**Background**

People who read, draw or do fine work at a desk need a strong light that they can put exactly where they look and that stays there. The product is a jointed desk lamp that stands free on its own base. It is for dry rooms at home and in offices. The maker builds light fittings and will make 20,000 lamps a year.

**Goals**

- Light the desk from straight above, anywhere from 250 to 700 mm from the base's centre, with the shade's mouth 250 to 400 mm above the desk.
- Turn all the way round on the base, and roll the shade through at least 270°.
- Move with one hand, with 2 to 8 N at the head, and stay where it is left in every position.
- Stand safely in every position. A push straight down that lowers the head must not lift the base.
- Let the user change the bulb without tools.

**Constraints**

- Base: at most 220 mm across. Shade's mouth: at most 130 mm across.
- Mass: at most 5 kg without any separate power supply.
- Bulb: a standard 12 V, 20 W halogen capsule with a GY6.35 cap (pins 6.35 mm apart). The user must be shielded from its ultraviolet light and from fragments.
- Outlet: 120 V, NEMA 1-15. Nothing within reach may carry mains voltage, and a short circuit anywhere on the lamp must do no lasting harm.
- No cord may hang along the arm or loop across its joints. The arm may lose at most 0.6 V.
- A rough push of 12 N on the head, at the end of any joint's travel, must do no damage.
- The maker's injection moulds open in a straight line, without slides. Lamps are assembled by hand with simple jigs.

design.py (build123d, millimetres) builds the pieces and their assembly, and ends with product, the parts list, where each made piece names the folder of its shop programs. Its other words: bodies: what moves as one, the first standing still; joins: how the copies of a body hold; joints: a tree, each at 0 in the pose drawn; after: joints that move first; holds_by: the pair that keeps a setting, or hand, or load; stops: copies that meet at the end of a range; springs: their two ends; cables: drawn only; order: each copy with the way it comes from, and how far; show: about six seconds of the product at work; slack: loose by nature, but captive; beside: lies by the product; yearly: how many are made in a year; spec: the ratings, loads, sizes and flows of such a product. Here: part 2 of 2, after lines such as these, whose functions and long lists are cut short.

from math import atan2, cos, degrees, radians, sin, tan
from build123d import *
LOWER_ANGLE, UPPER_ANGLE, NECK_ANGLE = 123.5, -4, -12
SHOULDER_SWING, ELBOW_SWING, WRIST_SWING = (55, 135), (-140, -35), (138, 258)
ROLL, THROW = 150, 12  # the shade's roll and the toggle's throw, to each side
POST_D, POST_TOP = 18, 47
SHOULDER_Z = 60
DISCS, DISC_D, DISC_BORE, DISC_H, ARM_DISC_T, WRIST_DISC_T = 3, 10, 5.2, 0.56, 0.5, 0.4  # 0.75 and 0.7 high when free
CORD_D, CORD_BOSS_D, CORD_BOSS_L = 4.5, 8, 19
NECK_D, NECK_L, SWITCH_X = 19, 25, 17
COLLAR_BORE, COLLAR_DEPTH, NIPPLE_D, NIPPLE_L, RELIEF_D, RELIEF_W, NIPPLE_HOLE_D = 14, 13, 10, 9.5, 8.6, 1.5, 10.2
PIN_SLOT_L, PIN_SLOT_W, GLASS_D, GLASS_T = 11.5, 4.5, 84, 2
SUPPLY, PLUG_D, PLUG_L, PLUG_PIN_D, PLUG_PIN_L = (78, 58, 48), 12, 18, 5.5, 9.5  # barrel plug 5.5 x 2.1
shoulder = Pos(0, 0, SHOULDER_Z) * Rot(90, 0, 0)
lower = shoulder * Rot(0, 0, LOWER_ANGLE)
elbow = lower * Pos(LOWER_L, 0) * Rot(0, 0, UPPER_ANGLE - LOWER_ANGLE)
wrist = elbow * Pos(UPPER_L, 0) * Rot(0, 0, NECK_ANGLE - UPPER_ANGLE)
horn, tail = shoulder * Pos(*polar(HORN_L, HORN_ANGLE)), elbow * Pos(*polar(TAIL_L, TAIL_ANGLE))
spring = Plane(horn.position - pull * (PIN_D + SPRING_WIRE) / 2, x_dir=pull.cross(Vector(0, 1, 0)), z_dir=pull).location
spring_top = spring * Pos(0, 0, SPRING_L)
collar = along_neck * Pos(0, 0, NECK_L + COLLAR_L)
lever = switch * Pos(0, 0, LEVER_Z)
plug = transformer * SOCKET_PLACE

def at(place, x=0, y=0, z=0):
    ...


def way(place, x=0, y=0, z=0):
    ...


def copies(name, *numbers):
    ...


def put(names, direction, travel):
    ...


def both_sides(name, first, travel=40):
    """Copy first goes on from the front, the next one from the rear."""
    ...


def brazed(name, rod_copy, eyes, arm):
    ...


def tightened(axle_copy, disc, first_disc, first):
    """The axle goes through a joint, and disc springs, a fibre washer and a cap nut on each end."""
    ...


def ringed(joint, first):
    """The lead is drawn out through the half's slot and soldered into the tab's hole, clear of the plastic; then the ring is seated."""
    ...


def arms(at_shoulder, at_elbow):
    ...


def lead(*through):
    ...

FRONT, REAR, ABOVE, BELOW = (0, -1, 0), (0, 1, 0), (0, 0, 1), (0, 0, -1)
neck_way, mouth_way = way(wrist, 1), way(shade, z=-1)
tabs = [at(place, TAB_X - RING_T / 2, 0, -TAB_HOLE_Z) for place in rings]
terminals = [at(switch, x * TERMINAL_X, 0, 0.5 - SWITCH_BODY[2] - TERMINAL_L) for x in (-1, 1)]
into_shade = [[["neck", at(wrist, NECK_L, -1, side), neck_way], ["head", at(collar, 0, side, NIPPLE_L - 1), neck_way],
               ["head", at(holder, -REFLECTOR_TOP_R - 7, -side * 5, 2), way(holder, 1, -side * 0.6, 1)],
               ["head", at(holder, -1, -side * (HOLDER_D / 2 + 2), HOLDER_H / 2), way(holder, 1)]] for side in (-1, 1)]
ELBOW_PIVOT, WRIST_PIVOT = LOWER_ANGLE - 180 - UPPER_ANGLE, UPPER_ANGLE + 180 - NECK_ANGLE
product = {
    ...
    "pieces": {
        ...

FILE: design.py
        "Shield": {"bought": f"toughened UV-stop glass {GLASS_D} x {GLASS_T}", "material": "glass", "finish": "clear"},
        # a short across the bare rods trips the cut-out, which resets once the short is taken away
        "Transformer": {"bought": "plug-in transformer 120 V to 12 V AC 40 VA, class 2, with self-resetting PTC cut-out, thermal fuse and output socket",
                        "finish": "black plastic", "grams": 620},

        "Cord plug": {"bought": "barrel plug 5.5 x 2.1, 5 A, moulded on the cord", "finish": "black plastic", "grams": 4},
    },
    "bodies": {
        "base": ["Base cover-1"],
        "turret": ["Shoulder front-1", "Shoulder rear-1", "Swivel shaft-1", "Swivel ring-1", "Shaft clip-1", "Horn pin-1",
                   *copies("Housing screw", 1, 2), *copies("Contact ring", 1, 2)],
        # the spring only hangs between horn and hook wire, and swings with the lower arm
        "lower arm": ["Spring-1", *copies("Lower rod", 1, 2), *copies("Long axle", 1, 2), *copies("Arm disc spring", *range(1, 4 * DISCS + 1)),
                      *[c for n in ("Eye", "Fibre washer", "Cap nut", "Insert") for c in copies(n, 1, 2, 3, 4)]],
        # the contact washers aren't keyed, and may turn with either eye
        "upper arm": ["Elbow front-1", "Elbow rear-1", "Tail pin-1", "Short axle-1", *copies("Upper rod", 1, 2), *copies("Contact washer", 1, 2),
                      *copies("Eye", 5, 6, 7, 8), *copies("Wrist disc spring", *range(1, 2 * DISCS + 1)),
                      *[c for n in ("Fibre washer", "Cap nut", "Insert") for c in copies(n, 5, 6)]],
        "neck": ["Wrist front-1", "Wrist rear-1", "Housing screw-3", "Switch-1", "Friction ring-1", *copies("Contact ring", 3, 4)],
        "hook": ["Hook wire-1"],
        "lever": ["Switch lever-1"],
        "head": ["Collar-1", "Collar screw-1", "Shade-1", "Bracket-1", *copies("Clinch nut", 1, 2), "Collar washer-1", "Collar nut-1",
                 "Lamp holder-1", "Reflector-1", *copies("Holder screw", 1, 2), "Bulb-1", "Shield-1", "Shield clip-1"],
    },
    "joins": [
        ["Pad-1", "Weight-1", "glue"],
        # silver-brazed by torch in a jig
        *[[f"Eye-{n}", rod_copy, "solder"] for rod_copy, eyes in (("Lower rod-1", (1, 3)), ("Lower rod-2", (2, 4)), ("Upper rod-1", (5, 7)), ("Upper rod-2", (6, 8))) for n in eyes],
        *[[f"Insert-{n}", f"Cap nut-{n}", "overmould"] for n in range(1, 7)],
        ["Shaft clip-1", "Swivel shaft-1", "snap"],
        ["Cord plug-1", "Transformer-1", "press"],  # the socket's spring contact grips it, and it pulls out by hand
        *[[f"Clinch nut-{n}", "Bracket-1", "press"] for n in (1, 2)],
        *[[p, f"{joint} {side}-1", "press"] for p, joint in (("Horn pin-1", "Shoulder"), ("Tail pin-1", "Elbow")) for side in ("front", "rear")],
        ["Bulb-1", "Lamp holder-1", "press"],  # the holder's spring contacts grip the pins, and the bulb pulls out by hand
        ["Shield clip-1", "Reflector-1", "snap"],
    ],
    "joints": [
        {"name": "swivel", "type": "hinge", "on": "base", "moves": "turret", "at": (0, 0, POST_TOP), "axis": ABOVE, "holds_by": ["Swivel ring-1", "Post-1"]},
        # nothing locks the shoulder: the elbow is opened first only so that the shade clears the desk
        {"name": "shoulder", "type": "hinge", "on": "turret", "moves": "lower arm", "at": shoulder.position, "axis": FRONT,
         "range": [a - LOWER_ANGLE for a in SHOULDER_SWING], "after": {"elbow": 65}, "holds_by": ["Contact ring-1", "Eye-1"]},
        {"name": "elbow", "type": "hinge", "on": "lower arm", "moves": "upper arm", "at": elbow.position, "axis": FRONT,
         "range": [ELBOW_PIVOT - a for a in ELBOW_SWING[::-1]], "holds_by": ["Contact washer-1", "Eye-3"]},
        {"name": "hook", "type": "hinge", "on": "upper arm", "moves": "hook", "at": tail.position, "axis": FRONT, "slack": True},
        {"name": "wrist", "type": "hinge", "on": "upper arm", "moves": "neck", "at": wrist.position, "axis": FRONT,
         "range": [WRIST_PIVOT - a for a in WRIST_SWING[::-1]], "holds_by": ["Contact ring-3", "Eye-5"]},
        {"name": "switch", "type": "hinge", "on": "neck", "moves": "lever", "at": lever.position, "axis": FRONT, "range": [0, 2 * THROW]},
        {"name": "roll", "type": "hinge", "on": "neck", "moves": "head", "at": collar.position, "axis": neck_way, "range": [-ROLL, ROLL],
         "holds_by": ["Friction ring-1", "Collar-1"]},
    ],
    "stops": [
        *[{"joint": "shoulder", "at": a - LOWER_ANGLE, "between": ["Lower rod-1", "Shoulder front-1"]} for a in SHOULDER_SWING],
        *[{"joint": "elbow", "at": ELBOW_PIVOT - a, "between": ["Lower rod-1", "Elbow front-1"]} for a in ELBOW_SWING],
        *[{"joint": "wrist", "at": WRIST_PIVOT - a, "between": ["Upper rod-1", "Wrist front-1"]} for a in WRIST_SWING],
        {"joint": "roll", "at": ROLL, "between": ["Collar screw-1", "Wrist rear-1"]},
        {"joint": "roll", "at": -ROLL, "between": ["Collar screw-1", "Wrist front-1"]},
    ],
    "springs": [{"copy": "Spring-1", "from": ["turret", spring.position], "to": ["hook", spring_top.position]}],
    "cables": [
        {"d": CORD_D, "finish": "black PVC", "through": [
            ["base", at(plug, z=PLUG_L), way(plug, z=1)], ["base", (-285, -136, 2.5), (0.3, 1, 0)], ["base", (-250, -68, 2.5), (1, 0.6, 0)],
            ["base", (-213, -8, 9), (1, 0.7, 0.5)], ["base", (-136, 0, 34), (1, 0, 0.15)], ["turret", (-60, 0, 47), (1, 0, 0.3)],
            ["turret", (-CORD_BOSS_L, 0, SHOULDER_Z), (1, 0, 0)], ["turret", (-9, 0, SHOULDER_Z), (1, 0, 0)]]},
        *[lead(["turret", (-9, side, SHOULDER_Z), (1, side, 0)], ["turret", tab, (0, side, 0)]) for tab, side in zip(tabs, (-1, 1))],
        lead(["neck", tabs[2], neck_way], ["neck", terminals[0], neck_way]),
        lead(["neck", terminals[1], neck_way], *into_shade[1]),
        lead(["neck", tabs[3], neck_way], ["neck", at(wrist, SWITCH_X, -3, -3), neck_way], *into_shade[0]),
    ],
    "order": [
        brazed("lower front", "Lower rod-1", (1, 3), lower), brazed("lower rear", "Lower rod-2", (2, 4), lower),
        brazed("upper front", "Upper rod-1", (7, 5), elbow), brazed("upper rear", "Upper rod-2", (8, 6), elbow),
        *[{"group": f"cap {n}", "steps": [{"put": [f"Insert-{n}"]}, put([f"Cap nut-{n}"], FRONT if n % 2 else REAR, 10)]} for n in range(1, 7)],
        *ringed("Shoulder", 1), *ringed("Wrist", 3),
        # cord and leads are laid in before the halves close, and the switch's dress nut goes on after
        {"group": "shoulder", "steps": [
            {"put": ["@shoulder rear"]}, put(["Swivel shaft-1"], FRONT, 20), put(["@shoulder front"], FRONT, 20),
            put(copies("Housing screw", 1, 2), REAR, 30), put(["Swivel ring-1"], BELOW, 20)]},
        {"group": "wrist", "steps": [
            {"put": ["@wrist rear"]}, put(["Switch-1", "Switch lever-1"], FRONT, 20), put(["@wrist front"], FRONT, 20),
            put(["Housing screw-3"], REAR, 30), put(["Friction ring-1"], neck_way, 15)]},
        {"group": "bracket", "steps": [{"put": ["Bracket-1"]}, put(copies("Clinch nut", 1, 2), -mouth_way, 5)]},
        {"group": "head", "steps": [
            {"put": ["Shade-1"]}, put(["Collar-1"], -neck_way, 15),
            *[{"put": [name], "path": [neck_way * NIPPLE_L, mouth_way * 90]} for name in ("@bracket", "Collar washer-1", "Collar nut-1")]]},
        {"group": "arm", "steps": [
            {"put": ["Elbow rear-1"]}, put(["Hook wire-1"], FRONT, 20), put(["Elbow front-1"], FRONT, 20), put(["Tail pin-1"], FRONT, 15), put(["@upper rear"], REAR, 30),
            put(["@wrist"], FRONT, 30), put(["@upper front"], FRONT, 30), *tightened("Short axle-1", "Wrist disc spring", 1, 5),
            *both_sides("Contact washer", 1), put(["@lower rear"], REAR, 30), put(["@shoulder"], FRONT, 30), put(["@lower front"], FRONT, 30),
            *tightened("Long axle-1", "Arm disc spring", 1, 1), *tightened("Long axle-2", "Arm disc spring", 2 * DISCS + 1, 3),
            put(["Spring-1"], way(spring, 1), 60), put(["Horn pin-1"], FRONT, 20), put(["@head"], neck_way, 20), put(["Collar screw-1"], way(wrist, y=-1), 10),
            # the leads now hang through the collar, and are joined to the holder before the reflector covers it
            put(["Lamp holder-1"], mouth_way, 80), put(["Reflector-1"], mouth_way, 70), put(copies("Holder screw", 1, 2), mouth_way, 80),
            put(["Bulb-1"], mouth_way, 80), put(["Shield-1"], mouth_way, 30), put(["Shield clip-1"], mouth_way, 30)]},
        {"put": ["Weight-1"]}, put(["Base cover-1"], ABOVE, 30), put(["Post-1"], ABOVE, 30), put(["Lock washer-1"], BELOW, 20), put(["Post nut-1"], BELOW, 20),
        put(["Pad-1"], BELOW, 10), put(["@arm"], ABOVE, 55), {"put": ["Shaft clip-1"], "path": [(-10, 0, 0), (0, 0, -15)]},
        put(["Transformer-1"], ABOVE, 10), put(["Cord plug-1"], way(plug, z=1), 15),
    ],
    "show": [
        {"move": {"switch": 2 * THROW}, "seconds": 0.4}, {"light": True, "seconds": 0.6},
        {"move": {**arms(-45, 55), "wrist": -25}, "seconds": 1.8}, {"move": {"swivel": -40, "roll": 35}, "seconds": 1.4},
        {"move": {**arms(0, 0), "wrist": 0, "swivel": 0, "roll": 0}, "seconds": 1.8},
    ],
    "beside": ["Transformer-1", "Cord plug-1"],
    "spec": {"volts": 12, "watts": 20, "loads": [{"joint": joint, "newtons": 12} for joint in ("shoulder", "elbow", "wrist")]},
}
